We run gait-training clinics and build our own training equipment. We need a powered walking exoskeleton for both legs, worn by people relearning to walk, who still carry part of their own weight and keep their own balance.

1. Volume: 40 a year.
2. Wearers: up to 100 kg. Hip to knee 350 to 480 mm, knee to ankle 370 to 470 mm, waist 260 to 300 mm broad, thighs up to 130 mm and calves up to 110 mm across.
3. Wearers keep their own low shoes, EU 42 to 45, up to 100 mm wide.
4. Motion: hip 25° back to 90° forward, knee straight to 90°, ankle 15° toes up to 20° toes down.
5. Hips and knees: 28 N m continuous, 64 N m peak, 240°/s.
6. Ankles: 10 N m continuous, 60 N m peak, 170°/s.
7. Therapists need the angle and torque of all six joints, and the load under heel and toe.
8. Two hours of training on one charge, with no cable to the wall.
9. At most 25 kg, ready to walk. At its widest setting it passes an 800 mm doorway.
10. The wearer can stop the machine with one hand. On a stop or loss of power, hips and knees must hold and not fold. A helper must be able to free them.
11. Fingers and clothing must be kept out of moving parts.
12. Indoor use on dry, level floors. Padding against the body comes off for washing.
13. One technician with hand tools can exchange a whole leg without opening the electronics.

# The design

**What a step asks of the machine**

1. **The machine assists; it doesn't carry a limp wearer.** With a 340 mm thigh, a 420 mm shank and the knee bent 33°, the knee stands 107 mm off the line from hip to ankle. 64 N m then holds 64 / 0.107 = 600 N. The wearer's feet stand on plates on the floor, so the weight that they carry themselves passes straight through shoe, plate and sole.

**Six driven joints, two kinds of drive**

2. **Hips and knees get flat rotary drives on the joint axis.** The alternative is a linear drive along the thigh. Over 115° of hip travel, a 50 mm crank falls to 50 x cos 57.5° = 27 mm of lever. It needs 2.4 kN and 84 mm of stroke, in the same thigh that must shorten to 350 mm. The rotary drive leaves that length free.

3. **The ankle gets a ball screw high in the shank, with a push rod to the heel.** A rotary drive at the ankle would put 750 g of motor, reducer and brake up to 950 mm from the hip, or 0.75 x 0.95² = 0.68 kg m² to swing. The ankle's short travel suits a crank: its lever is 66 mm at neutral and 54 mm at 25° toes down.

**Getting 64 N m out of a drum**

4. **Motor and reducer.** The size 20 strain wave unit turns 161:1 with its circular spline as output. Before losses, 64 N m asks 0.40 N m of a motor that peaks at 0.9, and 28 N m asks 0.17 of 0.3. So the reducer sets the rating. 240°/s is 40 rpm, or 6,440 rpm at the motor. One made for 6,500 at 36 V would fall short as the battery runs down, so I have it wound for 6,440 x 36 / 30 = 7,730. Before the drop in windings and leads, that keeps the speed down to 30 V, where the pack is all but empty; the servo boards hold the motor to 6,440. It draws a fifth more current, or 20 A at peak, through a plug made for 30.

5. **Bearings and structure.** The reducer's cross roller bearing carries the joint. Eight M4 screws on a 61 mm circle take 64 / 0.0305 / 8 = 262 N each. The 10 mm thigh bar of 7075, with its clamp tight, sees 64,000 / 2,100 mm³ = 30 MPa at the cuff's screw holes beside its slot. The width slider is loaded harder: the hip's torque bends its 24 x 10 mm post the flat way, at 64,000 / 400 mm³ = 160 MPa, a third of the yield. Walking repeats that load, so fatigue at the post's fillets must be worked out before release.

6. **Holding without power.** A spring-applied brake of 0.32 N m on the rotor holds 0.32 x 161 = 51.5 N m. Dowels that meet rubber buffers end the travel 1° beyond the range. At the straight knee the rubber is only 4° long, so that the lug behind it stops the joint within 5° of over-extension. That end is hard.

7. **The lead through the joint.** A round 6 mm lead looped between motor housing and drum wall, 35.5 mm apart, would bend at about 15 mm, or 2.5 diameters. I lay its eight cores side by side as a 1.7 mm ribbon. It rolls at about 16 mm, some nine thicknesses.

**An ankle that gives and measures**

8. **Thrust.** The 22 mm motor drives an 8 x 2 screw through 26:36 gears. I allow 180 N continuous and 1,000 N peak at the nut, less a tenth for friction. Before losses they ask 0.04 and 0.23 N m of a motor rated at 0.055, so the peak is for moments only. At neutral the thrust gives 162 x 0.066 = 10.7 N m and 900 x 0.066 = 59 N m.

9. **Springs.** The nut floats between eight springs of 22 N/mm, so their travel shows the force and softens heel strike. Brass posts take over at 3.5 mm, near 620 N. Above that, a torsion spring at the motor measures the torque.

**Fitting many bodies**

10. **Thigh: a clamped slide.** A 46 x 12 mm tongue runs in a slot with 150 mm of travel, giving 340 to 490 mm. On its 34 mm of straight flank, 64 N m presses 6 x 64,000 / (8 x 34²) = 42 MPa, which 7075 bears.

11. **Shank: index holes.** Two bars and the push rod must change together, so all three have 10 mm steps, from 360 to 480 mm. A free clamp on each could leave them unequal.

12. **Pelvis.** Each leg slides on a beam, for 400 to 460 mm between the hip uprights, and can be splayed up to 3° out. The waist wings slide with it. The splay ends at 0° inward: at 1° the thigh cuffs' strap anchors would pass each other with an estimated 4 mm. Half a metre below the hinge, 0° parts them by 2 x 500 x sin 1° = 17 mm more, which makes 21. The worst setting must still be tried. Of the leg's two screws, the lower one's slot ends the splay inward and the upper one's outward. The cuffs are open at the front, so the wearer steps back into them.

13. **Ankle bars.** The outer bar must step in 18 mm between shank and foot. It is folded soft in 42CrMo4 and then hardened. 7075-T6 would crack at that 12 mm inside radius. The inner bar is straight, so it is 7075.

**Stopping, power and leads**

14. The stop button is on the left hip cover. Either of its contacts drops the drive bus and the brake line. A button on the back case frees the brakes while a helper holds it.

15. A 36 V, 7 Ah pack holds 252 Wh, or 126 W for two hours. Each leg is fused at 20 A, or 720 W. All three joints at peak torque and top speed would ask 714 W before losses, so they can't have both at once.

**Making 40 a year**

- Links, leg plates and slides: 7075, milled from plate, flat, with rounded pockets. Reducer and seal seats are bored in one set-up.
- Covers, liners and cuffs: nylon powder printing. No tool pays at 40 to 160 pieces a year, and printing gives hollow shells with cord grips and screw bosses in one piece. Machine screws that end in the nylon get metal inserts.
- Foot plates, ears and ankle bars: laser-cut, some folded on the brake.
- Motor housings, caps, shafts and flanges: turned, with drilled bolt circles.
- Ankle drives: gear cases and carriages milled from blocks, gears hobbed, springs coiled and shot peened, push rods turned.
- Soles, foam pads, straps and buffers: cut from sheet or webbing.
- Bought: motors, reducers, brakes, ball screws, bearings, rod ends, encoders, ankle servos, battery, computer, buckles and connectors.

**Assembly and service**

1. Bolt the back plate to the beam, fit battery and boards, and close the case. Add sliders and wings.
2. Build the rotary drives, ankle drives and feet on the bench.
3. Build each leg from the hip down. Clip in the ribbon, plug in the leads, zero the encoders and test stops and brakes before closing the shells.
4. Hang each leg on its 8 mm dowel with two M8 screws and plug it into the case.
5. Fit the belt.

A leg comes off by the same two screws and one plug. The spine, waist, thigh and calf pads peel off hook-and-loop tape; glue would keep the spine pad from the wash.

**Check against the brief**

| Need | Verdict |
|---|---|
| 40 a year | Met: no piece needs a mould |
| 100 kg wearer | To be tested walking; standing weight passes straight to the floor |
| Leg lengths | Met: 340–490 and 360–480 mm |
| Waist, thigh, calf | Met: 252–312 mm between pads; 147 and 124 mm across |
| Shoes | Met for width: about 111 mm at the straps; length to be tried |
| Motion | Met: hip −30 to 105°, knee 0 to 105°, ankle 25° down to 20° up |
| Hip and knee torque, speed | 64 N m met by ratings; 28 continuous to be tested for heat in the closed drums. Speed not shown at 30 V, where the battery is all but empty: 7,730 x 30 / 36 = 6,440 rpm leaves nothing for the drop under load. Work that out, and change the winding to suit |
| Ankle peak 60 N m | Missed: 59 at neutral, 48 at 25° down |
| Ankle continuous 10 N m | Missed toes down: 8.7 at 25° |
| Ankle 170°/s | To be tested; asks about 8,100 rpm of the motor |
| Angle, torque, foot load | Sensors fitted for all but hip and knee torque, which must be reckoned from motor current; accuracy to be tested |
| Two hours | To be tested: 126 W on average |
| 25 kg | Estimated at 20 to 22 kg; to be weighed |
| 800 mm doorway | Met: about 700 mm at the knees, widest and splayed out |
| Stop and hold | Met up to 51 N m, missed from there to the drive's 64. On a knee bent 33° that is 480 N with the lengths above, but 370 N with the leg at its longest; beyond that the brake slips |
| Helper's release | Missed with an empty battery; met while it has charge |
| Fingers | Guards, fences and a window pane cover hips, knees and ankle drives, to be tested; missed at the push rods, which are bare above the heel |
| Dry, level floors | Flat rubber soles; grip to be tested |
| Washing | Met: all foam pads peel off |
| Leg exchange | Met: two screws and one plug |

Weak spots I accept: the ankle has no brake. Lengths are set before the machine is put on. Still open: a fast hit on a stop means inspecting buffer and reducer. The blow at 240°/s has to be reckoned, and the buffers changed if the reducer can't take it.

**To do next**

None of this is in the model that follows, and all of it holds up its release.

1. Hip and knee brakes: hold at least 64 / 161 = 0.40 N m, worn and warm. They may thicken the drums.
2. Release button: give it a small pack of its own, checked at each start. Its size, charging and place in the back case have to be worked out.
3. Push rods: cover each with a guard on the outer bar, and work out its room at all lengths and angles.
4. Ankles: work out motor, screw and bearings for 60 / 0.054 / 0.9 = 1,235 N at the nut, and 206 N continuous.
5. Hips and knees: work out the speed under load at 30 V, fatigue at the width slider's post and the blow on the stops, and change winding, post or buffers to suit.

design.py (build123d, millimetres) builds the pieces and their assembly, and ends with product, the parts list, where each made piece names the folder of its shop programs. Part 1 of 5:

FILE: design.py
"""Powered walking exoskeleton: strain wave drives at hips and knees, series elastic ball-screw drives at the ankles.

Leg pieces are built about their joint: X down the link, Z outward along the axis, +Y to the rear on the left leg.
Pelvis pieces are built about the middle of the hip axis, foot pieces about the middle of the ankle axis, with Z up.
side is 1 on the wearer's left and -1 on the right.
"""
import functools
import math
from bisect import bisect
from itertools import accumulate

from build123d import *

# ---- Skeleton and stride
HIP_HALF, KNEE_IN, FOOT_IN = 209, 16, 61  # hip upright from the middle; knee and foot lie so much further in
THIGH, SHANK, ANKLE_HEIGHT = 340, 420, 110
LEFT_THIGH, LEFT_SHANK, RIGHT_THIGH = 24, -6, -15  # forward from plumb
HIP_RANGE, KNEE_RANGE, ANKLE_RANGE = (-30, 105), (0, 105), (-25, 20)
WIDTH_RANGE, SPLAY_RANGE, THIGH_TRAVEL = (-9, 21), (0, 3), 150  # the legs pass each other at every setting
OVERRUN = 1  # the stops lie so many degrees beyond the ranges

# ---- Fits, threads and stock
SLIP, GLUE_GAP, K5, H7, N7, END_PLAY = 0.02, 0.04, 0.005, 0.01, 0.015, 0.3
TIGHT, LOOSE = -0.02, 0.02  # holes for m6 dowels: the one that grips, and its mate
PITCH = {2: 0.4, 2.5: 0.45, 3: 0.5, 4: 0.7, 5: 0.8, 6: 1, 8: 1.25}
CLEAR = {2: 2.4, 2.5: 2.9, 3: 3.4, 4: 4.5, 5: 5.5, 6: 6.6}
RIVET_HOLE, CLOSE_M5, TAPPING_PILOT, MAGNET_SEAT, LEAD_IN = 4.1, 5.1, 2.4, 4.1, 0.4
GAUGE_16, GAUGE_11, GAUGE_10, PLATE_3_16, PLATE_1_4 = 1.52, 3.04, 3.42, 4.76, 6.35
WALL, BOSS = 2.5, 9

# ---- Hip and knee drive: heights along the axis, from the inner face of the upper link
LINK_T, LINK_R, LINK_HALF = 10, 39, 22
PLATE_Z, PLATE_TOP, PLATE_R, LUG_R, LUG_SPAN = 18, 26, 50, 60, 18
STOP_R, STOP_D, STOP_L, STOP_THREAD, BUFFER_SPAN, LUG_ROOT = 55, 8, 60, 8, 14, 3.5
KNEE_BUFFER_SPAN = 4  # the knee's extension lug stands 5 degrees past straight
SPIGOT_D, FLANGE_D, SEAL_D = 40, 68, 76
REDUCER_Z, REDUCER_TOP, REDUCER_D = 24, 43, 90  # size 20 flat strain wave unit
OUTPUT_PILOT, INPUT_PILOT, OUTPUT_PCD, RING_PCD, WAVE_PCD, WAVE_BORE = 54, 70, 61, 84, 26, 20
WAVE_Z, WAVE_TOP, FRONT_BEARING_Z, REAR_BEARING_Z = 27.5, 33.5, 39, 65
HOUSING_D, HOUSING_FLANGE, HOUSING_TOP, CAP_FLANGE, CAP_TOP, CAP_PCD = 76, 48, 63, 67, 70, 68
STATOR_D, STATOR_Z, ROTOR_Z, ROTOR_BORE, TAIL_D, HOLLOW = 60, 51, 50, 14, 10, 7
BRAKE_TOP, BRAKE_PCD, SHAFT_TOP, LEAD_R = 82, 33, 84.5, 25
ENCODER_SEAT, ENCODER_FLOOR, TAIL_FLAT = 5, 13, 4.4
BOARD_Z, BOARD_T, SERVO_BOARD_D = 87, 1.6, 82
BUS_MOUTH, MOTOR_MOUTH, BRAKE_MOUTH, PHASE_PITCH = 41.6, 47.5, 41, 3.5  # the sockets face outward
BUS_PINS = [4.2 * (k - 1.5) for k in range(4)]  # one row of an eight-pole Mini-Fit Jr
COUNTERBORE_Z = 4.5

# ---- Shells
DRUM_R, DRUM_Z, DRUM_TOP, SEAM, BADGE_D = 76, 11, 96, 28, 92
LINER_Z, WIDEST_Z = 12, 30
HIP_TAIL = [(20, 62, 85), (70, 54, 85), (110, 47, 82), (149, 42, 78)]  # along the link, half width, outer face
SHANK_TAIL = [(20, 66, 81), (60, 61, 80), (110, 55, 75), (185, 50, 63), (257, 42, 53)]
HIP_BOSSES = [(45, 50), (45, -50), (112, 38), (112, -38)]
SHANK_BOSSES = [(x, y * way) for x, y in ((45, 50), (246, 21)) for way in (1, -1)]
HIP_LINER_SCREWS = [(62, 18), (62, -18), (118, 22), (118, -22)]
SHANK_LINER_SCREWS = [(56, 22), (56, -22), (160, -18), (160, 18)]
CABLE_R, BUS_D, GRIP_AT, GRIP_GAP = 66.5, 6, (16, 64.5, 80), 5.7
HIP_SLOT, KNEE_SLOT = (115, 299), (61, 208)  # in the liners, from and to so many degrees
PANE, PANE_T, PANE_LEDGE, PANE_AT, PANE_SLOPE = (52, 11), 1, 1.5, (198, 0, 58.9), 12
GUARD_R, GUARD_T, KEY_WAY = 74, 2, 6.5
FENCE_X, FENCE_Y, FENCE_Z = (90, 240), 59, -20
THIGH_COVER = [(-188, 33, 41), (-140, 36, 45), (-100, 39, 49), (-60, 40, 51)]
THIGH_COVER_SCREWS = [(-170, 28), (-170, -28), (-112, 31.5), (-112, -31.5)]

# ---- Rolling loop in each drum: the bus lead's cores as a ribbon that stands along the axis
RIBBON_T, RIBBON_W, RIBBON_Z = 1.7, 10.5, 60
APRON_GAP, APRON_T, APRON_Z, APRON_TOP, APRON_SPAN = 0.5, 1.2, 52.5, 66.5, (125, 272)
APRON_R = HOUSING_D / 2 + APRON_GAP + APRON_T
LOOP_IN, LOOP_OUT = APRON_R + RIBBON_T / 2, DRUM_R - WALL - RIBBON_T / 2
GUIDE_CLIP, LINER_CLIP = (43, 182), (68, 154)  # radius and angle at which the ribbon leaves the sheath
SNAP_L, SNAP_MOUTH, SNAP_JAW, SNAP_DEPTH, STALK_T = 8, 5, 4.3, 4.5, 3.5
HUB_D, HUB_SEAT, KNEE_TURN = 14, 5, 45  # at the knee the lead guide stands so many degrees further round, on its second hub
KNEE_SPARE = 20  # degrees of ribbon to spare at the straight knee, which every step reaches
LEAD_RISE = [(64.5, 153.5, 34.5), (61.5, 152.5, 44), (57, 153, 50.5), (52, 156, 55.5), (47, 162, 59)]  # radius, angle, height

# ---- Spare lead for the length settings: bights that turn as far left as right, so that they pull out without twist
THIGH_STORE, STORE_HEADING, STORE_FLOOR = [60, (20, -74), 12, (20, -200), (20, 224), 32, (30, -24)], 74, 39
FOOT_LEAD_D, FOOT_LEAD_R, BIGHT_RISE, BIGHTS = 2.5, 9, 11, 2
FOOT_CLIP, FOOT_CLIP_BORE, FOOT_CLIP_MOUTH = (113, -41, 22), 2.3, 2.1

# ---- Slides: a tongue in a slot, and a clamp plate over it
TONGUE_L, TONGUE_W, TONGUE_H, CLAMP_L, CLAMP_W, CLAMP_PITCH = 46, 12, 8, 52, 22, 30
CLAMP_SCREWS = [(CLAMP_PITCH / 2, 0), (-CLAMP_PITCH / 2, 0)]
GUIDE_X, GUIDE_END, GUIDE_HALF, GUIDE_TONGUE = 88, 240, 16, 213
GUIDE_SCREWS, GUIDE_DOWELS = [(x, y) for x in (96, 130) for y in (9, -9)], [(106, 0), (120, 0)]
THIGH_PLATE_END, BAR_TOP = 136, -308

# ---- Pelvis
BEAM_Z, BEAM_HALF, BEAM_H, BEAM_Y, BEAM_BACK, BEAM_TONGUE = 150, 128, 56, 118, 130, 101
SLIDER_Y, ARM_T, ARM_FRONT, SPLAY_PITCH, PIVOT_D = 108, 20, -24, 40, 8
ARM_X = HIP_HALF - ARM_T / 2
ARM_SCREWS, ARM_DOWELS = [(y, BEAM_Z + z) for y in (12, -12) for z in (16, -16)], [(y, BEAM_Z) for y in (12, -12)]
POST_X, POST_W, POST_TOP, WING_SCREWS, GUSSET_X, GUSSET_END, GUSSET_T, GUSSET_GRIP = 84, 24, 335, (262, 322), 122, 131, 14, 8
BEAM_SCREWS = [(x, BEAM_Z + z) for x in (55, -55) for z in (16, -16)]
HIP_COVER = [(84, 196, 232, 33), (130, 183, 233, 37), (200, 169, 228, 39), (272, 161, 213, 37)]  # height, inner and outer face, half width
HIP_COVER_SCREWS, CAP_X, CAP_H, CAP_SCREWS = (102, 150), 187, 14, (19, -19)
WING_T, WING_Z, WING_TOP, WING_X = 4, 240, 360, 142
WING_FLARE = [(120, 34), (160, 18), (200, 5), (WING_Z, 0)]
WING_REAR, WING_SIDE, WING_CORNER, WING_NOSE, WING_TURN, WING_TAB = 23, 81, 47, 42, 40, 30
BELT_Z, BELT_H, BELT_T, BELT_POSTS, LADDERS = 280, 120, 3, (288, 312), (315, 253)
BELT_STEPS = (0, 13)  # further holes shorten the belt for narrow hips
LADDER_X, LADDER_L, LADDER_W, BUCKLE_X, BUCKLE_RIVETS = -40, 232, 16, 50, (-14, 7)
CASE_HALF, CASE_Z, CASE_TOP, CASE_DEPTH, CASE_R = 138, 185, 440, 70, 40
BACK_Y = BEAM_BACK + PLATE_3_16
CASE_SCREWS = [(x, z) for x in (122, -122) for z in (CASE_Z + 22, CASE_TOP - 22)]
SOCKET_X, PANEL_Y, SWITCH_AT, JACK_AT = 84, 162, (70, 385), (-70, 385)
SOCKET_DEPTH, PLUG_TOP, BUTTON_AT, BUTTON_TILT, BUTTON_WALL = 12, 28, (228, 0, 205), 8, 3.5
BATTERY, BATTERY_Z, BATTERY_PLAY, CRADLE_EAR = (195, 42, 72), 238, 1.4, 5
CRADLE_SCREWS = [(x, BATTERY_Z + z) for x in (108, -108) for z in (24, -10)]
POWER_BOARD, POWER_AT, COMPUTER_AT, IMU_AT, RESISTOR_AT = (130, 90), (-50, 335), (64, 320), (-45, 405), (65, 378)
POWER_SOCKETS = {"battery": ("Battery", -44, 36), "right leg": ("Bus", -42, -33), "left leg": ("Bus", -18, -33), "stop button": ("XH4", 4, -37),
                 "power button": ("XH2", -34, 2), "computer": ("XH6", 52, -24), "resistor": ("Resistor", 28, -36), "charger": ("XH3", -56, 4),
                 "release button": ("PH2", -56, -8)}
# wide, thick, the socket's length, and what of the plug stands out of it
CONNECTORS = {"Bus": (18, 10, 12.8, 10), "Motor": (11.4, 5.3, 12, 7), "Brake": (9.9, 4.8, 7.6, 3), "Battery": (15.5, 8.1, 10, 8), "Resistor": (7.9, 8.5, 11, 8),
              "Sensor": (10.8, 4.3, 6, 2), "PH2": (5.9, 4.5, 6, 2), **{f"XH{poles}": (2.5 * poles + 2.4, 5.8, 7, 3) for poles in (2, 3, 4, 6)}}
BOARD_POST = 8
POWER_HOLES = [(x, y) for x in (60, -60) for y in (40, -40)]
COMPUTER_HOLES, IMU_HOLES, RESISTOR_HOLES = [(x, y) for x in (29, -29) for y in (24.5, -24.5)], [(13, 0), (-13, 0)], [(19.85, 10.7), (-19.85, -10.7)]
SPINE_HALF, SPINE_Y, SPINE_Z, SPINE_TOP, SPINE_SCREWS, SPINE_PAD_T = 21, 104, 190, 425, (284, 410), 10

# ---- Cuffs and straps
WEB_T, FOLD_R, PAD_T, CUFF_T, ANCHOR_REACH, CUFF_GRIP = 2, 3, 5, 3.5, 22, 6
THIGH_CUFF_R, THIGH_CUFF_Z, THIGH_CUFF_X, BAND_R, BAND_ANGLE, BAND_W, BANDS = 82, -89, (-292, -62), 77, 55, 38, (-255, -145)
THIGH_CUFF_SCREWS = [(x, y) for x in (-281, -196, -111) for y in (17, -17)]
HOOPS, HOOP_W, HOOP_H, HOOP_SHIFT, BRIDGE_Z, THIGH_STEP = range(-255, -122, 33), 6, 12, 5.5, -14.5, 10
CALF_R, CALF_AT, CALF_X, CALF_W, CALF_STRAPS = 69, (-8, -56), (98, 274), 60, (133, 238)
CALF_BORE, CALF_LIP, CALF_SEAT, CALF_BOSS, STRAP_SCREW = 63, 18, 9.5, 10, 124  # a half shell with straight lips, for calves to 124 across
ROD_ROOM, CRANK_NOTCH = 2.5, 6  # reliefs in the calf cuff
CLIP_ANGLE, CLIP_SPAN, CLIP_T = 46, 21, 2.5
CALF_SCREWS = [(x, y) for x in (110, 210) for y in (18, -18)]
SHOE_W, SHOE_RIVET_Z, SHOE_RIVETS, SHOE_STRAPS = 50, -85, (6, -6), [(-64, 16), (-136, 9)]  # place along the foot, forward lean

# ---- Ankle drive, in the shank's frame
SCREW_Y, DRIVE_Z, MODULE, PINION_TEETH, WHEEL_TEETH, BACKLASH, LEAD = 10, 40, 1, 26, 36, 0.1, 2
MOTOR_Y = SCREW_Y - MODULE * (PINION_TEETH + WHEEL_TEETH) / 2
LID_X, GEAR_X, FLOOR_X, GEAR_END, GEAR_FRONT, GEAR_REAR, GEAR_TOP = 63, 72, 83, 92, -40, 38, 62
LID_SCREWS, LID_DOWELS = [(-35, 56), (-9, 57.5), (32, 56)], [(-24, 58.5), (34, 45)]
LID_FEET, CASE_FEET = [(67.5, -34), (67.5, 33)], [(87.5, -34), (87.5, 33)]
MOTOR_POSTS, MOTOR_POST_L, MOTOR_PCD, MODULE_SCREWS = [(-35, 44), (-17, 55)], 25, 17, [(87.5, -5), (87.5, 17)]
MOTOR_X = GEAR_END + MOTOR_POST_L + GAUGE_11
SENSOR_EARS = [(MOTOR_Y, DRIVE_Z + z) for z in (11, -11)]
SPRING_AT, ROD_D, ROD_SEAT, SPRING_PIN_L = (12.8, 6.2), 6, 6, 70
RODS, SPRING_PINS = ([(SCREW_Y + y * SPRING_AT[0], DRIVE_Z + z * SPRING_AT[1]) for y in (1, -1)] for z in (-1, 1))  # each carries a spring on either side of the nut
BLOCK_X, BLOCK_END, BLOCK_TOP, BLOCK_SCREWS = 226, 240, 46, [(236.5, SCREW_Y + y) for y in (7, -7)]
HOLDER_T, SPRING_L, SPRING_FREE, SPRING_D, SPRING_WIRE, SPRING_COILS, SPRING_TRAVEL = 8, 24, 27.7, 11.1, 1.9, 7.5, 3.5
BUSH_D, CHEEK_T, CHEEK_H, CHEEK_END, POST_D, POST_PIN, POST_AT = 8, 10, 23.5, 28, 4, 2.5, (5, 9)
CARRIAGE_HALF = HOLDER_T / 2 + SPRING_L + CHEEK_T
CARRIAGE_FRONT, CARRIAGE_WEB, CARRIAGE_BACK, CARRIAGE_LUG, CARRIAGE_H, POT_SCREWS = -9.2, 29.5, 38.5, 42, 21, (-11.5, 11.5)
HOLDER_TONGUE, TONGUE_PLAY, FORK_W, FORK_DEPTH = 4, 0.15, 2, 4
TONGUE_TIP = CARRIAGE_BACK - SCREW_Y - 0.6
PIN_X, PIN_Y, SPACER_L, BALL_W, ROD_END_L, ROD_THREAD, PUSH_ROD = -26, 35, 5, 9, 30, 10, 274
ROD_SHOULDER = ROD_END_L + 5  # leaves room for a lock nut
PUSH_D, TUBE_D, TUBE_WALL, TUBE_END, STUD_COLLAR, STUD_PLUG, CROSS_SCREW, CROSS_HOLE = 8, 10, 0.9, 180, 2, 5, 172, 4.1
PIN_Z, PLATE_REAR = DRIVE_Z - CARRIAGE_H / 2 - SPACER_L - BALL_W / 2, 24
MODULE_Y, MODULE_T = (-35, 32), 10
MODULE_SOCKETS = {"bus": ("Bus", -1, -25), "spring": ("Sensor", -1, -8), "motor": ("Motor", 1, -28), "rotor": ("Sensor", 1, -15), "foot": ("Sensor", 1, 6), "slide": ("Sensor", 1, 26)}  # end, y

# ---- Ankle bars and foot
BAR_W, BAR_FLOOR, BAR_START, BAR_SCREWS, INDEX_PITCH, INDEX_STEPS = 24, 20, 120, (195, 225), 10, 6
CRANK_X, CRANK_ANGLE, CRANK_R, EYE_R, TAIL_R, TAIL_W = 318, 35, 12, 18, 36, 10
ANKLE_SEAT, JOURNAL_D = 14, 12  # of a flanged bush to ISO 3547
BAR_OUT = 63  # outer face of both bars, from the middle of the foot
BAR_IN = BAR_OUT - PLATE_3_16
FOOT_HALF, FOOT_BEND, SOLE_T, INSOLE_T, TOE, HEEL, RAIL_Z, EAR_HALF = 64, 4.5, 6, 2, -205, 78, -77, 31
RAIL_IN, EAR_OUT, TREAD_Z = FOOT_HALF - GAUGE_10, FOOT_HALF + GAUGE_10, SOLE_T + GAUGE_10 - ANKLE_HEIGHT
LUG_TOP, EAR_FOOT, EAR_RIVETS = -50, -92, [(y, z) for y in (20, -20) for z in (-58, -74)]
ANKLE_STOP_R, BEARING_RIM, THRUST_T = 29, 1.1, 0.8
TOE_R, CUP_T, CUP_R, CUP_FRONT, CUP_BACK = 24, 2, 44, 10, 76
YOKE_Y, YOKE_BACK, YOKE_Z, YOKE_H, YOKE_IN, HEEL_PIN = 40, 92, 22, 26, 54, (64, 16)
YOKE_SCREWS = [(46, YOKE_Z + z) for z in (6, -6)]
OVAL_TOP, OVAL_BOTTOM, OVAL_T, OVAL_RING = (14, 56), (-44, 46), 20.5, 58  # centre and radius of each end
OVAL_SCREWS, OVAL_FOOT, ANKLE_PAD_T, ANKLE_PAD_SCREWS = [(25, 0), (-25, 0)], -84, 12, (-24, -38)
FOOT_SENSORS, TREAD_WINDOWS = (35, -135), [(x, y) for x in (24, -24) for y in (-6, -50, -94)]


def sin(degrees):
    return math.sin(math.radians(degrees))


def cos(degrees):
    return math.cos(math.radians(degrees))


def polar(r, degrees):
    return (r * cos(degrees), r * sin(degrees))


def ring_of(pcd, count, start=0):
    return [polar(pcd / 2, start + 360 * k / count) for k in range(count)]


LEG_DROP = THIGH * cos(LEFT_THIGH) + SHANK * cos(LEFT_SHANK)
RIGHT_SHANK = -math.degrees(math.acos((LEG_DROP - THIGH * cos(RIGHT_THIGH)) / SHANK))
STRIDE = {1: (LEFT_THIGH, LEFT_SHANK), -1: (RIGHT_THIGH, RIGHT_SHANK)}
OUTPUT_HOLES, RING_HOLES, CAP_HOLES = ring_of(OUTPUT_PCD, 8, 22.5), ring_of(RING_PCD, 12, 15), ring_of(CAP_PCD, 4, 45)
WAVE_HOLES, BRAKE_HOLES = ring_of(WAVE_PCD, 4, 45), ring_of(BRAKE_PCD, 3, 60)
MOTOR_HOLES, GUARD_SCREWS = ring_of(MOTOR_PCD, 3, -90), [polar(35, a) for a in (45, 180, -45)]
STOP_SWING = math.degrees(math.asin((TAIL_W + 8.5) / 2 / ANKLE_STOP_R)) + OVERRUN
ANKLE_STOPS = [polar(ANKLE_STOP_R, -90 + a) for a in (ANKLE_RANGE[0] - STOP_SWING, ANKLE_RANGE[1] + STOP_SWING)]
X, Y, Z = Vector(1, 0, 0), Vector(0, 1, 0), Vector(0, 0, 1)
CROSS_WAY = Z - Y  # the push rod's cross screw lies flat to the calf cuff
ON_END = (Align.CENTER, Align.CENTER, Align.MIN)


# ---------------------------------------------------------------- Features
def on_x(x, points):
    return [(x, y, z) for y, z in points]


def on_y(y, points):
    return [(x, y, z) for x, z in points]


def on_z(z, points):
    return [(x, y, z) for x, y in points]


def facing(points, way):
    return [Plane(p, z_dir=way).location for p in points]


def pegs(points, d, length, way=Z, mode=Mode.ADD):
    with Locations(*facing(points, way)):
        Cylinder(d / 2, length, align=ON_END, mode=mode)


def holes(points, d, depth, way=Z, point=False):
    """Holes from these points along way; point leaves the drill's cone."""
    pegs(points, d, depth, way, Mode.SUBTRACT)
    if point:
        with Locations(*facing([Vector(p) + way * depth for p in points], way)):
            Cone(d / 2, 0, 0.3 * d, align=ON_END, mode=Mode.SUBTRACT)


def tapped(points, d, depth, way=Z):
    """Blind threads, drilled three pitches deeper."""
    holes(points, d, depth, way)
    holes(points, d - PITCH[d], depth + 3 * PITCH[d], way, point=True)


def seats(points, d, depth, way=Z, point=False):
    """Holes that something is fitted into, with a lead-in."""
    holes(points, d, depth, way, point)
    with Locations(*facing(points, way)):
        Cone(d / 2 + LEAD_IN, d / 2 - LEAD_IN, 2 * LEAD_IN, align=ON_END, mode=Mode.SUBTRACT)


def countersunk(points, d, depth, way=Z):
    """Seats for ISO 10642 heads."""
    holes(points, CLEAR[d], depth, way)
    with Locations(*facing(points, way)):
        Cone(1.13 * d, 0, 1.13 * d, align=ON_END, mode=Mode.SUBTRACT)


def insert_seats(points, d, length, way=Z):
    """Holes for heat-set inserts, with room for the screw's tip."""
    holes(points, d + 1, length, way)
    holes(points, d + 0.4, length + 4, way)


def slab(x, y, z, mode=Mode.ADD):
    with Locations((min(x), min(y), min(z))):
        Box(abs(x[1] - x[0]), abs(y[1] - y[0]), abs(z[1] - z[0]), align=Align.MIN, mode=mode)


def outline(corners, radius=0):
    """A polygon with rounded corners; a third number is that corner's own radius."""
    with BuildSketch() as sketch:
        with BuildLine():
            Polyline(*[c[:2] for c in corners], close=True)
        make_face()
        for c in corners:
            if r := (c[2] if len(c) > 2 else radius):
                fillet(sketch.vertices().sort_by_distance((c[0], c[1], 0))[0], r)
    face = sketch.face()
    return face if face.normal_at().Z > 0 else -face


def window(x, y, radius):
    return outline([(x[0], y[0]), (x[1], y[0]), (x[1], y[1]), (x[0], y[1])], radius)


def both_sides(half):
    """Corners of an outline that is symmetric about its first axis."""
    return half + [(c[0], -c[1], *c[2:]) for c in reversed(half)]


def sector(inner, outer, start, end):
    with BuildSketch() as sketch:
        with BuildLine():
            for r in (inner, outer):
                ThreePointArc(polar(r, start), polar(r, (start + end) / 2), polar(r, end))
            for a in (start, end):
                Line(polar(inner, a), polar(outer, a))
        make_face()
    return sketch.face()


def turned(corners):
    """Half section of a round piece from (diameter, z) corners; a third number is a chamfer."""
    points, spots = [], [Vector(c[0] / 2, c[1]) for c in corners]
    for k, c in enumerate(corners):
        near = (spots[k - 1], spots[(k + 1) % len(spots)])
        points += [spots[k] + (n - spots[k]).normalized() * c[2] for n in near] if len(c) > 2 else [spots[k]]
    return Plane.XZ * outline([(p.X, p.Y) for p in points])


def level(z):
    return Plane.XY.offset(z)


def across(x):
    """Sketch plane with Y and Z as its axes."""
    return Plane.YZ.offset(x)


def frontal(y):
    """Sketch plane with X and Z as its axes; it faces forward."""
    return Plane.XZ.offset(-y)


def sided(side, plane=Plane.XZ):
    if side < 0:
        mirror(about=plane, mode=Mode.REPLACE)


# ---------------------------------------------------------------- Bent strips
def course(path, index=0, point=(0, 0), heading=0):
    """Stations (point, heading) along the middle of a strip. A number in path is a straight, (radius, angle) a bend
    to the left. Station number index lies at the given point and heading."""
    stations = [(Vector(), 0)]
    for item in path:
        p, h = stations[-1]
        if isinstance(item, tuple):
            r = math.copysign(item[0], item[1])
            stations.append((p + Vector(polar(r, h + 90)) - Vector(polar(r, h + item[1] + 90)), h + item[1]))
        else:
            stations.append((p + Vector(polar(item, h)), h))
    base, turn = stations[index][0], heading - stations[index][1]
    return [((p - base).rotate(Axis.Z, turn) + Vector(point), h + turn) for p, h in stations]


def laid(path, point, heading, step):
    """Places at most a step apart along a lead that sets out on this path."""
    parts = []
    for item in path:
        bend = isinstance(item, tuple)
        count = math.ceil((item[0] * math.radians(abs(item[1])) if bend else item) / step)
        parts += [(item[0], item[1] / count) if bend else item / count] * count
    return [(p.X, p.Y) for p, h in course(parts, 0, point, heading)[1:]]


def strip(thickness, path, *start):
    """Section of a bent strip."""
    stations = course(path, *start)
    with BuildSketch() as sketch:
        with BuildLine():
            rims = [[p + Vector(polar(way * thickness / 2, h + 90)) for p, h in stations] for way in (1, -1)]
            for rim in rims:
                for k, item in enumerate(path):
                    if isinstance(item, tuple):
                        TangentArc(rim[k], rim[k + 1], tangent=polar(1, stations[k][1]))
                    else:
                        Line(rim[k], rim[k + 1])
            for k in (0, -1):
                Line(rims[0][k], rims[1][k])
        make_face()
    face = sketch.face()
    return face if face.normal_at().Z > 0 else -face


def fold(straight, radius, lap):
    """An end of webbing that goes through its anchor and is laid back onto its own hook and loop, as far as lap degrees
    round the first bend."""
    outer, apart = radius + WEB_T + GLUE_GAP, math.hypot(radius + FOLD_R, straight)
    meets = math.degrees(math.acos((outer - FOLD_R) / apart) - math.atan2(straight, radius + FOLD_R))
    return [(outer, meets - lap), math.sqrt(apart ** 2 - (outer - FOLD_R) ** 2), (FOLD_R, -180 - meets), straight]


def with_folds(end, middle):
    return [*end, *middle, *reversed(end)]


def anchor_places(plane, path, *start):
    """Where the anchors lie in a strap's folds: X toward the rivet, Z away from the wearer."""
    stations, places = course(path, *start), []
    for k, item in enumerate(path):
        if isinstance(item, tuple) and item[0] == FOLD_R:
            first = k < len(path) / 2
            p, h = stations[k + first]
            middle, toward = p + Vector(polar(FOLD_R, h - 90)), h + 180 * first
            places.append(plane.location * Plane(middle, x_dir=polar(1, toward), z_dir=middle - p).location)
    return places


def round_pad(radius, start, end):
    return (PAD_T, [PAD_T, (radius - PAD_T / 2, end - start), PAD_T], 1, polar(radius - PAD_T / 2, start), start + 90)


def arch(corner, turn):
    """A shoe strap from anchor to anchor, with corners of this radius and angle."""
    half = RAIL_IN - GAUGE_16 / 2 - FOLD_R
    crown = (half - corner * (1 - cos(turn))) / cos(turn) - WEB_T * 1.5 * math.tan(math.radians(turn))
    middle = [(corner, turn), WEB_T * 1.5, (crown, 180 - 2 * turn), WEB_T * 1.5, (corner, turn)]
    return (WEB_T, with_folds(fold(5.5, corner, turn), middle), 3, (half, ANCHOR_REACH), 90)


def wing_path(flare=0):
    path = [WING_REAR + flare, (WING_CORNER, -90), WING_SIDE, (WING_NOSE, -WING_TURN), WING_TAB]
    return (WING_T, path, 2, (WING_X + flare, SLIDER_Y - WING_T / 2 - WING_CORNER), -90)


def belt_path(slant, reach):
    """From the inside of the left wing's tab round the belly, to x = reach."""
    p, h = course(*wing_path()[1:])[4]
    start, path = p + Vector(polar((WING_T + BELT_T) / 2, h - 90)) + Vector(polar(2, h)), [slant, (45, WING_TURN - 90)]
    return (BELT_T, [*path, course(path, 0, start, h)[-1][0].X - reach], 0, start, h)


LEG_SECTION = Plane((0, 0, 0), x_dir=(0, -1, 0), z_dir=(-1, 0, 0))  # angles run from the front round the outside of the leg
CRANK_MID = CRANK_R + PLATE_3_16 / 2
CRANK_SLANT = (BAR_FLOOR + FOOT_IN - BAR_OUT - 2 * CRANK_MID * (1 - cos(CRANK_ANGLE))) / sin(CRANK_ANGLE)
CRANK_L = 2 * CRANK_MID * sin(CRANK_ANGLE) + CRANK_SLANT * cos(CRANK_ANGLE)
FOOT_MID = FOOT_BEND + GAUGE_10 / 2
LUG_L = LUG_TOP - TREAD_Z - FOOT_BEND
# thickness, path, and the station, point and heading that place it
THIGH_BAND = (WEB_T, with_folds(fold(3, BAND_R, 50), [(BAND_R, 2 * BAND_ANGLE)]), 4, polar(BAND_R, -BAND_ANGLE), 90 - BAND_ANGLE)
STRAP_R = CALF_BORE - WEB_T / 2
CALF_STRAP = (WEB_T, [30, *fold(8, 30, 75), (30, 75), 34.5, (STRAP_R, STRAP_SCREW + 9)], 7, (STRAP_R, 0), 90)
INSTEP_STRAP, TOE_STRAP = arch(42, 50), arch(20, 65)
THIGH_PAD, CALF_PAD = round_pad(THIGH_CUFF_R - CUFF_T, 114, 268), round_pad(CALF_BORE, 140, 245)
WING_PAD = (PAD_T, [WING_REAR, (WING_CORNER - (WING_T + PAD_T) / 2, -90), WING_SIDE], 2, (WING_X - (WING_T + PAD_T) / 2, SLIDER_Y - WING_T / 2 - WING_CORNER), -90)
BELLY_PANEL, BELT = belt_path(56, 22), belt_path(47, -30)
OUTER_BAR = (PLATE_3_16, [CRANK_X - BAR_START, (CRANK_MID, -CRANK_ANGLE), CRANK_SLANT, (CRANK_MID, CRANK_ANGLE), SHANK + TAIL_R - CRANK_X - CRANK_L],
             0, (BAR_START - SHANK, BAR_FLOOR + FOOT_IN - PLATE_3_16 / 2), 0)
FOOT_PLATE = (GAUGE_10, [LUG_L, (FOOT_MID, 90), 2 * (RAIL_IN - FOOT_BEND), (FOOT_MID, 90), LUG_L], 2, (FOOT_BEND - RAIL_IN, TREAD_Z - GAUGE_10 / 2), 0)
CUP_SIDE, CUP_HALF = CUP_BACK - CUP_R - CUP_FRONT, RAIL_IN - CUP_T / 2
HEEL_CUP = (CUP_T, [CUP_SIDE, (CUP_R, 90), 2 * (CUP_HALF - CUP_R), (CUP_R, 90), CUP_SIDE], 0, (CUP_HALF, CUP_FRONT), 90)
TAB_POINT, TAB_HEADING = course(*wing_path()[1:])[4]
TAB_OUT = Vector(polar(1, TAB_HEADING + 90))
TAB_POSTS = [TAB_POINT + Vector(polar(WING_TAB - 11, TAB_HEADING)) + TAB_OUT * WING_T / 2 + Z * z for z in BELT_POSTS]
PANEL_FRONT, BELT_FRONT = (course(*path[1:])[-1][0].Y - BELT_T / 2 for path in (BELLY_PANEL, BELT))


# ---------------------------------------------------------------- Sculpted bodies
def cross_section(x, y0, y1, z0, z1, above, below, mid):
    """A full oval across X, widest at height mid."""
    y, half, edges = (y0 + y1) / 2, (y1 - y0) / 2, []
    for high, power in ((z1 - mid, above), (z0 - mid, below)):
        turns = [k * math.pi / 400 for k in range(401)]
        rise = [abs(math.sin(t)) ** (2 / power) if 0 < k < 400 else 0 for k, t in enumerate(turns)]
        fine = [Vector(x, y + half * math.copysign(abs(math.cos(t)) ** (2 / power), math.cos(t)), mid + high * r) for t, r in zip(turns, rise)]
        run = [0, *accumulate((b - a).length for a, b in zip(fine, fine[1:]))]
        spots = [(bisect(run, s := run[-1] * k / 12) - 1, s) for k in range(1, 12)]
        points = [fine[0], *(fine[i] + (fine[i + 1] - fine[i]) * ((s - run[i]) / (run[i + 1] - run[i])) for i, s in spots), fine[-1]]
        ways = [Vector(0, 0, way * high).normalized() * (run[-1] / 12) for way in (1, -1)]
        edges.append(Edge.make_spline(points, ways, parameters=list(range(13)), scale=False))
    return Wire(edges)


def rounded(row, depth, how):
    """Rows that close an end over depth: a "dome", or "flat" with an edge of that radius."""
    x, y0, y1, z0, z1, above, below, mid = row
    y, rows = (y0 + y1) / 2, []
    for f in (1, 0.99, 0.97, 0.93, 0.87, 0.8, 0.7, 0.6, 0.5, 0.4, 0.3, 0.2, 0.12):
        shrink, edge = (f, 0) if how == "dome" else (1, depth * (1 - f))
        rows.append((x - depth * (1 - math.sqrt(1 - f * f)), y + (y0 - y) * shrink + edge, y + (y1 - y) * shrink - edge,
                     mid + (z0 - mid) * shrink + edge, mid + (z1 - mid) * shrink - edge, above, below, mid))
    return rows


def even(rows, count=22):
    """Rows at even steps, on curves that pass through the given ones and never overshoot them."""
    steps = [math.hypot(b[0] - a[0], max(abs(v - u) for u, v in zip(a[1:5], b[1:5]))) for a, b in zip(rows, rows[1:])]
    rates = [[(v - u) / h for u, v in zip(a, b)] for a, b, h in zip(rows, rows[1:], steps)]
    slopes = [rates[0], *([2 * p * q / (p + q) if p * q > 0 else 0 for p, q in zip(a, b)] for a, b in zip(rates, rates[1:])), rates[-1]]
    out = []
    for i in range(count):
        s, k = i * sum(steps) / (count - 1), 0
        while k < len(steps) - 1 and s > steps[k]:
            s, k = s - steps[k], k + 1
        t, h = s / steps[k], steps[k]
        out.append([(1 + 2 * t) * (1 - t) ** 2 * a + t * (1 - t) ** 2 * h * p + t * t * (3 - 2 * t) * b + t * t * (t - 1) * h * q
                    for a, b, p, q in zip(rows[k], rows[k + 1], slopes[k], slopes[k + 1])])
    return out


def sculpted(rows, wall=0, end=None, at=Plane.XY, lead=-1):
    """A smooth solid along X through rows (x, y0, y1, z0, z1, above, below, mid), less wall all round."""
    rows = [(r[0], r[1] + wall, r[2] - wall, r[3] + wall, r[4] - wall, *r[5:]) for r in rows]
    rows[0] = (rows[0][0] + lead * bool(wall), *rows[0][1:])
    if end:
        rows[-1:] = rounded((rows[-1][0] - wall, *rows[-1][1:]), end[0] - wall, end[1])
    return Solid.make_loft([at * cross_section(*r) for r in even(rows)])


@functools.cache
def limb(joint, wall=0):
    """The drum round a hip or knee with the tail that runs down the link."""
    tail, end = (HIP_TAIL, (27, "dome")) if joint == "hip" else (SHANK_TAIL, (22, "dome"))
    with BuildPart() as body:
        rim = [(0, DRUM_Z + wall), (DRUM_R - wall, DRUM_Z + wall, 5 - wall), (DRUM_R - wall, DRUM_TOP - 24, 40 - wall),
               (DRUM_R - 6 - wall, DRUM_TOP - wall * 1.4, 11 - wall), (0, DRUM_TOP - wall * 1.4)]
        revolve(Plane.XZ * outline(rim), Axis.Z)
        add(sculpted([(x, -half, half, LINER_Z, top, 4.5, 6, WIDEST_Z) for x, half, top in tail], wall, end))
    return body.part


# ---------------------------------------------------------------- Hip and knee drive
@functools.cache
def make_motor_housing():
    with BuildPart() as part:
        pilot, seat = INPUT_PILOT - SLIP, STATOR_D + GLUE_GAP
        revolve(turned([(30, FRONT_BEARING_Z, LEAD_IN), (30, REDUCER_TOP - 1), (pilot, REDUCER_TOP - 1, 0.3), (pilot, REDUCER_TOP), (REDUCER_D, REDUCER_TOP, LEAD_IN),
                        (REDUCER_D, HOUSING_FLANGE, LEAD_IN), (HOUSING_D, HOUSING_FLANGE), (HOUSING_D, HOUSING_TOP, LEAD_IN), (seat, HOUSING_TOP, LEAD_IN), (seat, STATOR_Z),
                        (57, STATOR_Z), (57, 46.5), (21, 46.5), (21, FRONT_BEARING_Z + 5), (24 + SLIP, FRONT_BEARING_Z + 5), (24 + SLIP, FRONT_BEARING_Z, LEAD_IN)]), Axis.Z)  # a 6802 is bonded in
        holes(on_z(HOUSING_FLANGE, RING_HOLES), CLEAR[3], 6, -Z)
        tapped(on_z(HOUSING_TOP, CAP_HOLES), 3, 8, -Z)
    return part.part


@functools.cache
def make_motor_cap():
    with BuildPart() as part:
        revolve(turned([(STATOR_D, HOUSING_TOP - 1, 0.3), (STATOR_D, HOUSING_TOP), (HOUSING_D, HOUSING_TOP, LEAD_IN), (HOUSING_D, CAP_FLANGE, LEAD_IN), (41, CAP_FLANGE),
                        (41, CAP_TOP, LEAD_IN), (21 + H7, CAP_TOP, LEAD_IN), (21 + H7, REAR_BEARING_Z - END_PLAY), (18, REAR_BEARING_Z - END_PLAY), (18, HOUSING_TOP - 1)]), Axis.Z)  # a 6801 floats
        holes(on_z(CAP_TOP, CAP_HOLES), CLEAR[3], 10, -Z)
        holes(on_z(CAP_TOP, BRAKE_HOLES), 2.5, 10, -Z)
        holes([(LEAD_R, 0, CAP_TOP)], 7, 10, -Z)  # motor leads
    return part.part


@functools.cache
def make_rotor_shaft():
    with BuildPart() as part:
        pilot, seat = WAVE_BORE - SLIP, ROTOR_BORE - GLUE_GAP
        revolve(turned([(pilot, WAVE_TOP - 4, LEAD_IN), (pilot, WAVE_TOP), (32, WAVE_TOP, 0.3), (32, FRONT_BEARING_Z - 1, 0.3), (17.5, FRONT_BEARING_Z - 1), (17.5, FRONT_BEARING_Z),
                        (15 + K5, FRONT_BEARING_Z), (15 + K5, ROTOR_Z, 0.3), (seat, ROTOR_Z), (seat, REAR_BEARING_Z, 0.3), (12 + K5, REAR_BEARING_Z), (12 + K5, CAP_TOP - 0.2, 0.3),
                        (TAIL_D - GLUE_GAP, CAP_TOP - 0.2), (TAIL_D - GLUE_GAP, SHAFT_TOP, LEAD_IN), (HOLLOW, SHAFT_TOP), (HOLLOW, WAVE_TOP - 4)]), Axis.Z)
        holes(on_z(WAVE_TOP, WAVE_HOLES), 3, 5)
        slab((TAIL_FLAT, TAIL_D), (-TAIL_D, TAIL_D), (CAP_TOP - 0.1, SHAFT_TOP), Mode.SUBTRACT)  # drives the brake disc
    return part.part


@functools.cache
def make_output_flange():
    with BuildPart() as part:
        spigot, pilot = SPIGOT_D - SLIP, OUTPUT_PILOT - SLIP
        revolve(turned([(spigot, 4, LEAD_IN), (spigot, LINK_T), (FLANGE_D, LINK_T, LEAD_IN), (FLANGE_D, REDUCER_Z, LEAD_IN), (pilot, REDUCER_Z), (pilot, REDUCER_Z + 2, LEAD_IN),
                        (48, REDUCER_Z + 2), (48, ENCODER_FLOOR), (ENCODER_SEAT, ENCODER_FLOOR), (ENCODER_SEAT, 4)]), Axis.Z)
        holes(on_z(LINK_T, OUTPUT_HOLES), CLEAR[4], 20)
    return part.part


@functools.cache
def make_encoder_shaft():
    """Brings the joint's angle through the hollow rotor to the servo board; the long gap round it is the reducer's breather."""
    with BuildPart() as part:
        seat, pocket = ENCODER_SEAT - SLIP, MAGNET_SEAT
        revolve(turned([(0, ENCODER_FLOOR - 7), (seat, ENCODER_FLOOR - 7, LEAD_IN), (seat, ENCODER_FLOOR), (6, ENCODER_FLOOR), (6, SHAFT_TOP - 0.5), (pocket, SHAFT_TOP - 0.5),
                        (pocket, SHAFT_TOP - 2), (0, SHAFT_TOP - 2)]), Axis.Z)
    return part.part


@functools.cache
def make_servo_board():
    with BuildPart() as part:
        with BuildSketch():
            Circle(SERVO_BOARD_D / 2)
            with Locations(*CAP_HOLES):
                Circle(1.6, mode=Mode.SUBTRACT)
            with GridLocations(2 * BUS_PINS[-1], 2 * (BUS_MOUTH - 6.6), 2, 2):
                Circle(1.5, mode=Mode.SUBTRACT)  # pegs of the Mini-Fit sockets, and then the sockets' pins
            with Locations(*[(x, way * (BUS_MOUTH - y)) for x in BUS_PINS for y in (13.9, 19.4) for way in (1, -1)], *[(MOTOR_MOUTH - 14.2, k * PHASE_PITCH) for k in (-1, 0, 1)]):
                Circle(0.9, mode=Mode.SUBTRACT)
        extrude(amount=BOARD_T)
    return part.part


def stop_angles(swing):
    """Where the stop pin meets the two buffers."""
    pin = math.degrees(math.asin(STOP_D / 2 / STOP_R)) + OVERRUN
    return swing[0] - pin, swing[1] + pin


HIP_STOPS, KNEE_STOPS = stop_angles([180 + a for a in HIP_RANGE]), stop_angles([180 - a for a in reversed(KNEE_RANGE)])


def link_plate(tail, stops, spans, buffer=BUFFER_SPAN):
    """Outline of a plate that carries a drive: a round head, a tail, and two lugs that back the stop pin's buffers."""
    first, second = stops[0] - BUFFER_SPAN, stops[1] + buffer
    with BuildSketch() as sketch:
        Circle(PLATE_R)
        add(outline(tail))
        add(sector(PLATE_R - 5, LUG_R, first - spans[0], first))
        add(sector(PLATE_R - 5, LUG_R, second, second + spans[1]))
        tips = [Vector(polar(LUG_R, a)) for a in (first, second)]
        fillet(sketch.vertices().filter_by(lambda v: all((Vector(v) - tip).length > 0.01 for tip in tips)), LUG_ROOT)
    return sketch.face()


@functools.cache
def make_stop_buffer():
    """90 Shore A."""
    with BuildPart() as part:
        with BuildSketch(level(PLATE_Z)) as sketch:
            add(sector(PLATE_R, LUG_R, -BUFFER_SPAN / 2, BUFFER_SPAN / 2))
            fillet(sketch.vertices().group_by(Axis.X)[0], LUG_ROOT)
        extrude(amount=PLATE_TOP - PLATE_Z, dir=Z)
    return part.part


@functools.cache
def make_knee_buffer():
    """90 Shore A."""
    with BuildPart() as part:
        with BuildSketch(level(PLATE_Z)) as sketch:
            add(sector(PLATE_R, LUG_R, -KNEE_BUFFER_SPAN / 2, KNEE_BUFFER_SPAN / 2))
            fillet(sketch.vertices().group_by(Axis.X)[0].sort_by(Axis.Y)[-1], LUG_ROOT)
            Circle(STOP_R - STOP_D / 2, mode=Mode.SUBTRACT)
        extrude(amount=PLATE_TOP - PLATE_Z, dir=Z)
    return part.part


def reducer_seat():
    seats([(0, 0, PLATE_TOP)], REDUCER_D, PLATE_TOP - REDUCER_Z, -Z)
    seats([(0, 0, PLATE_Z)], SEAL_D, 10)
    holes(on_z(PLATE_TOP, RING_HOLES), 3, 10, -Z)


def output_seat():
    seats([(0, 0, LINK_T)], SPIGOT_D, LINK_T, -Z)
    holes(on_z(0, OUTPUT_HOLES), CLEAR[4], LINK_T)
    holes(on_z(0, OUTPUT_HOLES), 7.5, COUNTERBORE_Z)
    seats([(-STOP_R, 0, LINK_T)], STOP_D + TIGHT, LINK_T, -Z)  # the pin is pressed down to the anvil that the link lies on
    holes(on_z(0, GUARD_SCREWS), 3, LINK_T)

def cord_grip(x, y, z, half):
    """A forked rib that squeezes the bus lead as its cover goes on."""
    a, mouth = GRIP_GAP / 2, z - 4
    fork = [(y - half, mouth), (y - a - 0.8, mouth), (y - a, mouth + 1.5), (y - a, z + 3.5), (y + a, z + 3.5), (y + a, mouth + 1.5), (y + a + 0.8, mouth), (y + half, mouth)]
    extrude(across(x) * outline([*fork, (y + half, DRUM_TOP), (y - half, DRUM_TOP)]), 1.5, both=True)


def clip_plane(r, degrees):
    """Across the round lead at the end of its clip: X outward, Y along the joint's axis, Z away from the ribbon."""
    return Plane((*polar(r, degrees), RIBBON_Z), x_dir=polar(1, degrees), z_dir=polar(1, degrees - 90))


def clip_seat(plane, way):
    """The end of the sheath snaps into it from above (way 1) or below, and is squeezed."""
    holes([plane.origin], GRIP_GAP, SNAP_L, plane.z_dir)
    extrude(plane * window((-SNAP_MOUTH / 2, SNAP_MOUTH / 2), (0, 2 * way * SNAP_DEPTH), 0), SNAP_L, mode=Mode.SUBTRACT)


@functools.cache
def make_lead_guide(side):
    """Sits on the stop pin and holds the upper link's end of the ribbon, which rolls on its apron. The apron is greased inside,
    and leans on the motor housing.."""
    inner, hubs, plane = APRON_R - APRON_T, [polar(STOP_R, 180 - turn) for turn in (0, KNEE_TURN)], clip_plane(*GUIDE_CLIP)
    roof, ledge = RIBBON_Z + BUS_D / 2 + 0.2, RIBBON_Z - RIBBON_W / 2 - 0.75
    with BuildPart() as part:
        extrude(level(APRON_Z) * sector(inner, APRON_R, *APRON_SPAN), APRON_TOP - APRON_Z)
        extrude(level(APRON_Z) * sector(inner, APRON_R + RIBBON_T, *APRON_SPAN), ledge - APRON_Z)  # keeps the ribbon off the housing's screws
        extrude(level(roof) * sector(inner, STOP_R, 180 - KNEE_TURN, GUIDE_CLIP[1]), APRON_TOP - roof)
        extrude(plane * window((-SNAP_JAW, STOP_R - GUIDE_CLIP[0]), (-SNAP_DEPTH, APRON_TOP - RIBBON_Z), 0), SNAP_L)
        pegs(on_z(STOP_L - HUB_SEAT, hubs), HUB_D, APRON_TOP - STOP_L + HUB_SEAT)
        seats(on_z(STOP_L - HUB_SEAT, hubs), STOP_D + 0.2, HUB_SEAT)
        holes(on_z(APRON_TOP, hubs), CLEAR[5], APRON_TOP - STOP_L, -Z)
        clip_seat(plane, -1)
        sided(side)
    return part.part


def shell(joint, bosses):
    with BuildPart() as part:
        pegs(on_z(SEAM, bosses), BOSS, DRUM_TOP)
        for x in (1, -1):
            for y in (1, -1):
                cord_grip(x * GRIP_AT[0], y * GRIP_AT[1], GRIP_AT[2], 8)
        add(limb(joint, WALL / 2), mode=Mode.INTERSECT)
        add(limb(joint) - limb(joint, WALL))
        split(bisect_by=level(SEAM), keep=Keep.TOP)
        insert_seats(on_z(SEAM, bosses), 3, 4)
        holes([(0, 0, DRUM_TOP)], BADGE_D, 1, -Z)
    return part.part


def liner(joint, bosses, feet, slot):
    """The black inner half of a shell, with a curved slot for the stop pin and the cable, and a clip for the lower link's end of the ribbon."""
    plane, foot, stalk = clip_plane(*LINER_CLIP), SEAM - 4 - RIBBON_Z, SNAP_JAW - STALK_T
    with BuildPart() as part:
        pegs(on_z(SEAM, bosses), BOSS, 20, -Z)
        pegs(on_z(PLATE_Z, feet), BOSS, 10, -Z)
        add(limb(joint, WALL / 2), mode=Mode.INTERSECT)
        add(limb(joint) - limb(joint, WALL))
        split(bisect_by=level(SEAM), keep=Keep.BOTTOM)
        extrude(level(SEAM - 4) * sector(DRUM_R - WALL - 1.8, DRUM_R - 1, 70, 290), 4)
        extrude(level(SEAM) * sector(DRUM_R - WALL - 1.8, DRUM_R - WALL - 0.3, 70, 290), 3)  # lip that centres the shell
        post = [(stalk, foot), (SNAP_JAW, foot), (SNAP_JAW, SNAP_DEPTH), (-SNAP_JAW, SNAP_DEPTH), (-SNAP_JAW, -SNAP_DEPTH), (stalk, -2 * SNAP_DEPTH)]
        extrude(plane * outline(post), SNAP_L)
        clip_seat(plane, 1)
        holes([(0, 0, 0)], FLANGE_D + 3, PLATE_Z)
        extrude(sector(PLATE_R - 0.5, CABLE_R + 4.5, *slot), PLATE_Z, mode=Mode.SUBTRACT)
        holes(on_z(0, bosses), CLEAR[3], SEAM)
        holes(on_z(0, bosses), 6.2, SEAM - 4)
    return part.part


@functools.cache
def make_guard(gap):
    """A dish on the upper link that keeps fingers out of the liner's slot."""
    with BuildPart() as part:
        rim = GUARD_R - GUARD_T
        revolve(Plane.XZ * outline([(SPIGOT_D / 2, -GUARD_T), (GUARD_R, -GUARD_T, 5), (GUARD_R, LINK_T), (rim, LINK_T), (rim, 0, 3), (SPIGOT_D / 2, 0)]), Axis.Z)
        slab((-DRUM_R, 0), (-gap, gap), (0, LINK_T), Mode.SUBTRACT)
        holes(on_z(0, GUARD_SCREWS), CLEAR[3], GUARD_T, -Z)
        holes(on_z(LINK_T - 5, HIP_BOSSES[:2]), KEY_WAY, LINK_T, -Z)  # to the shell's screws, with the joint straight
    return part.part


# ---------------------------------------------------------------- Thigh
@functools.cache
def make_thigh_plate(side):
    with BuildPart() as part:
        extrude(level(PLATE_Z) * link_plate(both_sides([(0, 32), (THIGH_PLATE_END, 26)]), HIP_STOPS, (LUG_SPAN, 45)), PLATE_TOP - PLATE_Z)
        reducer_seat()
        extrude(window((56, 84), (-12, 12), 6), PLATE_TOP, mode=Mode.SUBTRACT)
        holes(on_z(0, GUIDE_SCREWS), CLEAR[5], PLATE_TOP)
        seats(on_z(PLATE_TOP, GUIDE_DOWELS), 4 + LOOSE, PLATE_TOP, -Z)
        holes(on_z(0, HIP_LINER_SCREWS), 3, PLATE_TOP)
        sided(side)
    return part.part


@functools.cache
def make_thigh_guide():
    floor = LINK_T - KNEE_IN
    with BuildPart() as part:
        extrude(level(floor) * window((GUIDE_X, GUIDE_END), (-GUIDE_HALF, GUIDE_HALF), 4), PLATE_Z - floor)
        with BuildSketch(level(floor)):
            with Locations((GUIDE_TONGUE, 0)):
                SlotOverall(TONGUE_L, TONGUE_W - 0.1)
        extrude(amount=-TONGUE_H)
        extrude(level(PLATE_Z) * window((139, 190), (-11.5, 11.5), 7), -20, mode=Mode.SUBTRACT)
        tapped(on_z(floor - TONGUE_H, [(GUIDE_TONGUE + x, y) for x, y in CLAMP_SCREWS]), 6, 17)
        tapped(on_z(PLATE_Z, GUIDE_SCREWS), 5, 14, -Z)
        seats(on_z(PLATE_Z, GUIDE_DOWELS), 4 + TIGHT, 9, -Z, point=True)
    return part.part


@functools.cache
def make_thigh_bar():
    with BuildPart() as part:
        with BuildSketch():
            add(outline(both_sides([(BAR_TOP, LINK_HALF, 10), (-215, LINK_HALF, 20), (-190, THIGH_COVER[0][1], 20), (-100, LINK_R, 20), (0, LINK_R)])))
            Circle(LINK_R)
            with Locations((GUIDE_TONGUE - THIGH - THIGH_TRAVEL / 2, 0)):
                SlotOverall(TONGUE_L + THIGH_TRAVEL, TONGUE_W, mode=Mode.SUBTRACT)
            for y in (1, -1):
                add(window((-100, -54), (9 * y, 27 * y), 6), mode=Mode.SUBTRACT)  # the cable dives through the front one
        extrude(amount=LINK_T)
        output_seat()
        holes(on_z(0, THIGH_CUFF_SCREWS), 4, LINK_T)
        holes(on_z(0, THIGH_COVER_SCREWS), CLEAR[3], LINK_T)
        holes(on_z(0, THIGH_COVER_SCREWS), 6, COUNTERBORE_Z)
    return part.part


@functools.cache
def make_clamp_plate():
    with BuildPart() as part:
        with BuildSketch():
            RectangleRounded(CLAMP_L, CLAMP_W, 4)
        extrude(amount=PLATE_1_4)
        countersunk(on_z(PLATE_1_4, CLAMP_SCREWS), 6, PLATE_1_4, -Z)
    return part.part


@functools.cache
def make_hip_shell():
    with BuildPart() as part:
        add(shell("hip", HIP_BOSSES))
    return part.part


@functools.cache
def make_hip_liner(side):
    with BuildPart() as part:
        add(liner("hip", HIP_BOSSES, HIP_LINER_SCREWS, HIP_SLOT))
        slab((GUIDE_X - 0.5, GUIDE_END), (-GUIDE_HALF - 0.5, GUIDE_HALF + 0.5), (0, PLATE_Z + 0.5), Mode.SUBTRACT)
        slab((127, GUIDE_END), (-28, 28), (0, SEAM), Mode.SUBTRACT)  # plate and cable
        holes(on_z(0, HIP_LINER_SCREWS), CLEAR[3], PLATE_Z)
        holes(on_z(0, HIP_LINER_SCREWS), 6.2, PLATE_Z - 3)
        sided(side)
    return part.part


@functools.cache
def make_thigh_cover():
    rows = [(x, -half, half, -10, top, 5, 5, LINK_T - 2) for x, half, top in THIGH_COVER]

    def knee_room(more):
        """What the shank's shell sweeps."""
        with BuildSketch() as sketch:
            Circle(DRUM_R + 2 + more)
            add(outline(both_sides([(-76 - more, 8), (-94 - more, 46), (0, 46)])))
        return sketch.face()

    with BuildPart() as room:
        add(sculpted(rows, WALL, lead=WALL))
        extrude(knee_room(WALL), 60, both=True, mode=Mode.SUBTRACT)
        for x, y in THIGH_COVER_SCREWS:
            slab((x - 5, x + 5), (y - math.copysign(4, y), y * 1.5), (0, LINK_T + 11), Mode.SUBTRACT)
    with BuildPart() as part:
        for y in (21, -21):
            cord_grip(-125, y, 22, 4.5)
        add(sculpted(rows, WALL / 2), mode=Mode.INTERSECT)
        add(sculpted(rows) - room.part)
        split(bisect_by=level(LINK_T), keep=Keep.TOP)
        extrude(knee_room(0), 60, mode=Mode.SUBTRACT)
        slab((-200, -180), (-25, 25), (0, PLATE_Z + KNEE_IN + 0.5), Mode.SUBTRACT)  # guide and cable
        insert_seats(on_z(LINK_T, THIGH_COVER_SCREWS), 3, 4)
        with BuildSketch(level(36)):  # windows onto the slide
            with Locations((-145, 0)):
                SlotOverall(26, 8)
            with Locations((-94, 0)):
                Circle(5)
        extrude(amount=20, mode=Mode.SUBTRACT)
    return part.part


@functools.cache
def make_knee_pad():
    with BuildPart() as part:
        spigot = SPIGOT_D / 2 - 0.15
        revolve(Plane.XZ * outline([(0, -8), (31, -8, 5), (31, -GUARD_T), (spigot, -GUARD_T), (spigot, 0), (spigot - 2, 0), (spigot - 2, -5.5), (0, -5.5)]), Axis.Z)
    return part.part


def anchor_seats(places, width):
    """Flat seats on a cuff's edge, to which the anchors are riveted."""
    top, under = -GAUGE_16 / 2, GAUGE_16 / 2 - CUFF_GRIP
    for place in places:
        plane = Plane(place)
        extrude(plane.offset(top) * window((9, ANCHOR_REACH + 8), (-14, 14), 3), under - top)
        extrude(plane.offset(top) * window((-9, ANCHOR_REACH + 8), (-width / 2 - 6, width / 2 + 6), 3), 8, mode=Mode.SUBTRACT)
        holes([plane.from_local_coords((ANCHOR_REACH, 0, 0))], RIVET_HOLE, CUFF_GRIP, -plane.z_dir)
        holes([plane.from_local_coords((ANCHOR_REACH, 0, under))], 8, 12, -plane.z_dir)


THIGH_ANCHORS = [Pos(x, 0, THIGH_CUFF_Z) * place for x in BANDS for place in anchor_places(LEG_SECTION, *THIGH_BAND[1:])]
CALF_ANCHORS = [Pos(x, *CALF_AT) * place for x in CALF_STRAPS for place in anchor_places(LEG_SECTION, *CALF_STRAP[1:])]
CLIP_WAY, STRAP_WAY = (Vector(0, -cos(a), sin(a)) for a in (CLIP_ANGLE, STRAP_SCREW))
RIB_Z = -FOOT_IN - BAR_IN - 10  # the inner bar's screws end flush with it


@functools.cache
def make_thigh_cuff(side):
    top, bottom = THIGH_CUFF_X
    with BuildPart() as part:
        pegs([(top, 0, THIGH_CUFF_Z)], 2 * THIGH_CUFF_R, bottom - top, X)
        rear, out = polar(HOOP_SHIFT, 75)
        pegs([(x - HOOP_W / 2, rear, THIGH_CUFF_Z + out) for x in HOOPS], 2 * (THIGH_CUFF_R + HOOP_H - HOOP_SHIFT), HOOP_W, X)  # hoops, highest where the shell bends most
        slab((top, bottom), (-50, 11.6), (THIGH_CUFF_Z + THIGH_CUFF_R, 10), Mode.SUBTRACT)
        slab((top, bottom), (-50, 50), (0, 10), Mode.SUBTRACT)
        for y in (1, -1):
            slab((top + 2, -103), (11.6 * y, 23 * y), (-15, 0))  # rails that bridge the clamp
        holes([(top, 0, THIGH_CUFF_Z)], 2 * (THIGH_CUFF_R - CUFF_T), bottom - top, X)
        slab((top, bottom), (-26, 26), (BRIDGE_Z, -12))
        slab((top, bottom), (-17, 17), (BRIDGE_Z, -10))
        extrude(outline([(top + 1, -31), (bottom - 1, -31), (bottom - 1, 28), (bottom - 48, 90), (top + 24, 90), (top + 1, 35)], 16), 200, both=True, mode=Mode.INTERSECT)
        anchor_seats(THIGH_ANCHORS, BAND_W)
        nearest = GUIDE_TONGUE - THIGH + CLAMP_PITCH / 2
        holes([(nearest - step, 0, 0) for step in range(0, THIGH_TRAVEL + CLAMP_PITCH + 1, THIGH_STEP)], 6, 20, -Z)  # ways for the key to the clamp, two for each length
        holes(on_z(0, THIGH_CUFF_SCREWS), CLEAR[4], 20, -Z)
        holes(on_z(-8, THIGH_CUFF_SCREWS), 8.2, 12, -Z)
        holes(on_z(-100, THIGH_CUFF_SCREWS), 6, 100, -Z)  # ways for the driver
        holes(on_z(0, THIGH_COVER_SCREWS), KEY_WAY, 30, -Z)
        sided(side)
    return part.part


def webbing(path, width, plane=LEG_SECTION):
    extrude(plane * strip(*path), width / 2, both=True)


@functools.cache
def make_thigh_pad():
    with BuildPart() as part:
        webbing(THIGH_PAD, 150)
    return part.part


@functools.cache
def make_thigh_band():
    with BuildPart() as part:
        webbing(THIGH_BAND, BAND_W)
    return part.part


@functools.cache
def make_anchor(width, rivets=(0,)):
    """A steel loop for webbing of this width."""
    with BuildPart() as part:
        with BuildSketch(level(-GAUGE_16 / 2)):
            add(outline(both_sides([(-width / 10, width / 2 + 5, 3), (10, width / 2 + 5, 3), (19, max(rivets) + 9, 4), (ANCHOR_REACH + 6.5, max(rivets) + 6.5, 4)])))
            add(window((1.7, 6), (-width / 2 - 1, width / 2 + 1), 0.8), mode=Mode.SUBTRACT)
            with Locations(*[(ANCHOR_REACH, side) for side in rivets]):
                Circle(RIVET_HOLE / 2, mode=Mode.SUBTRACT)
        extrude(amount=GAUGE_16)
    return part.part
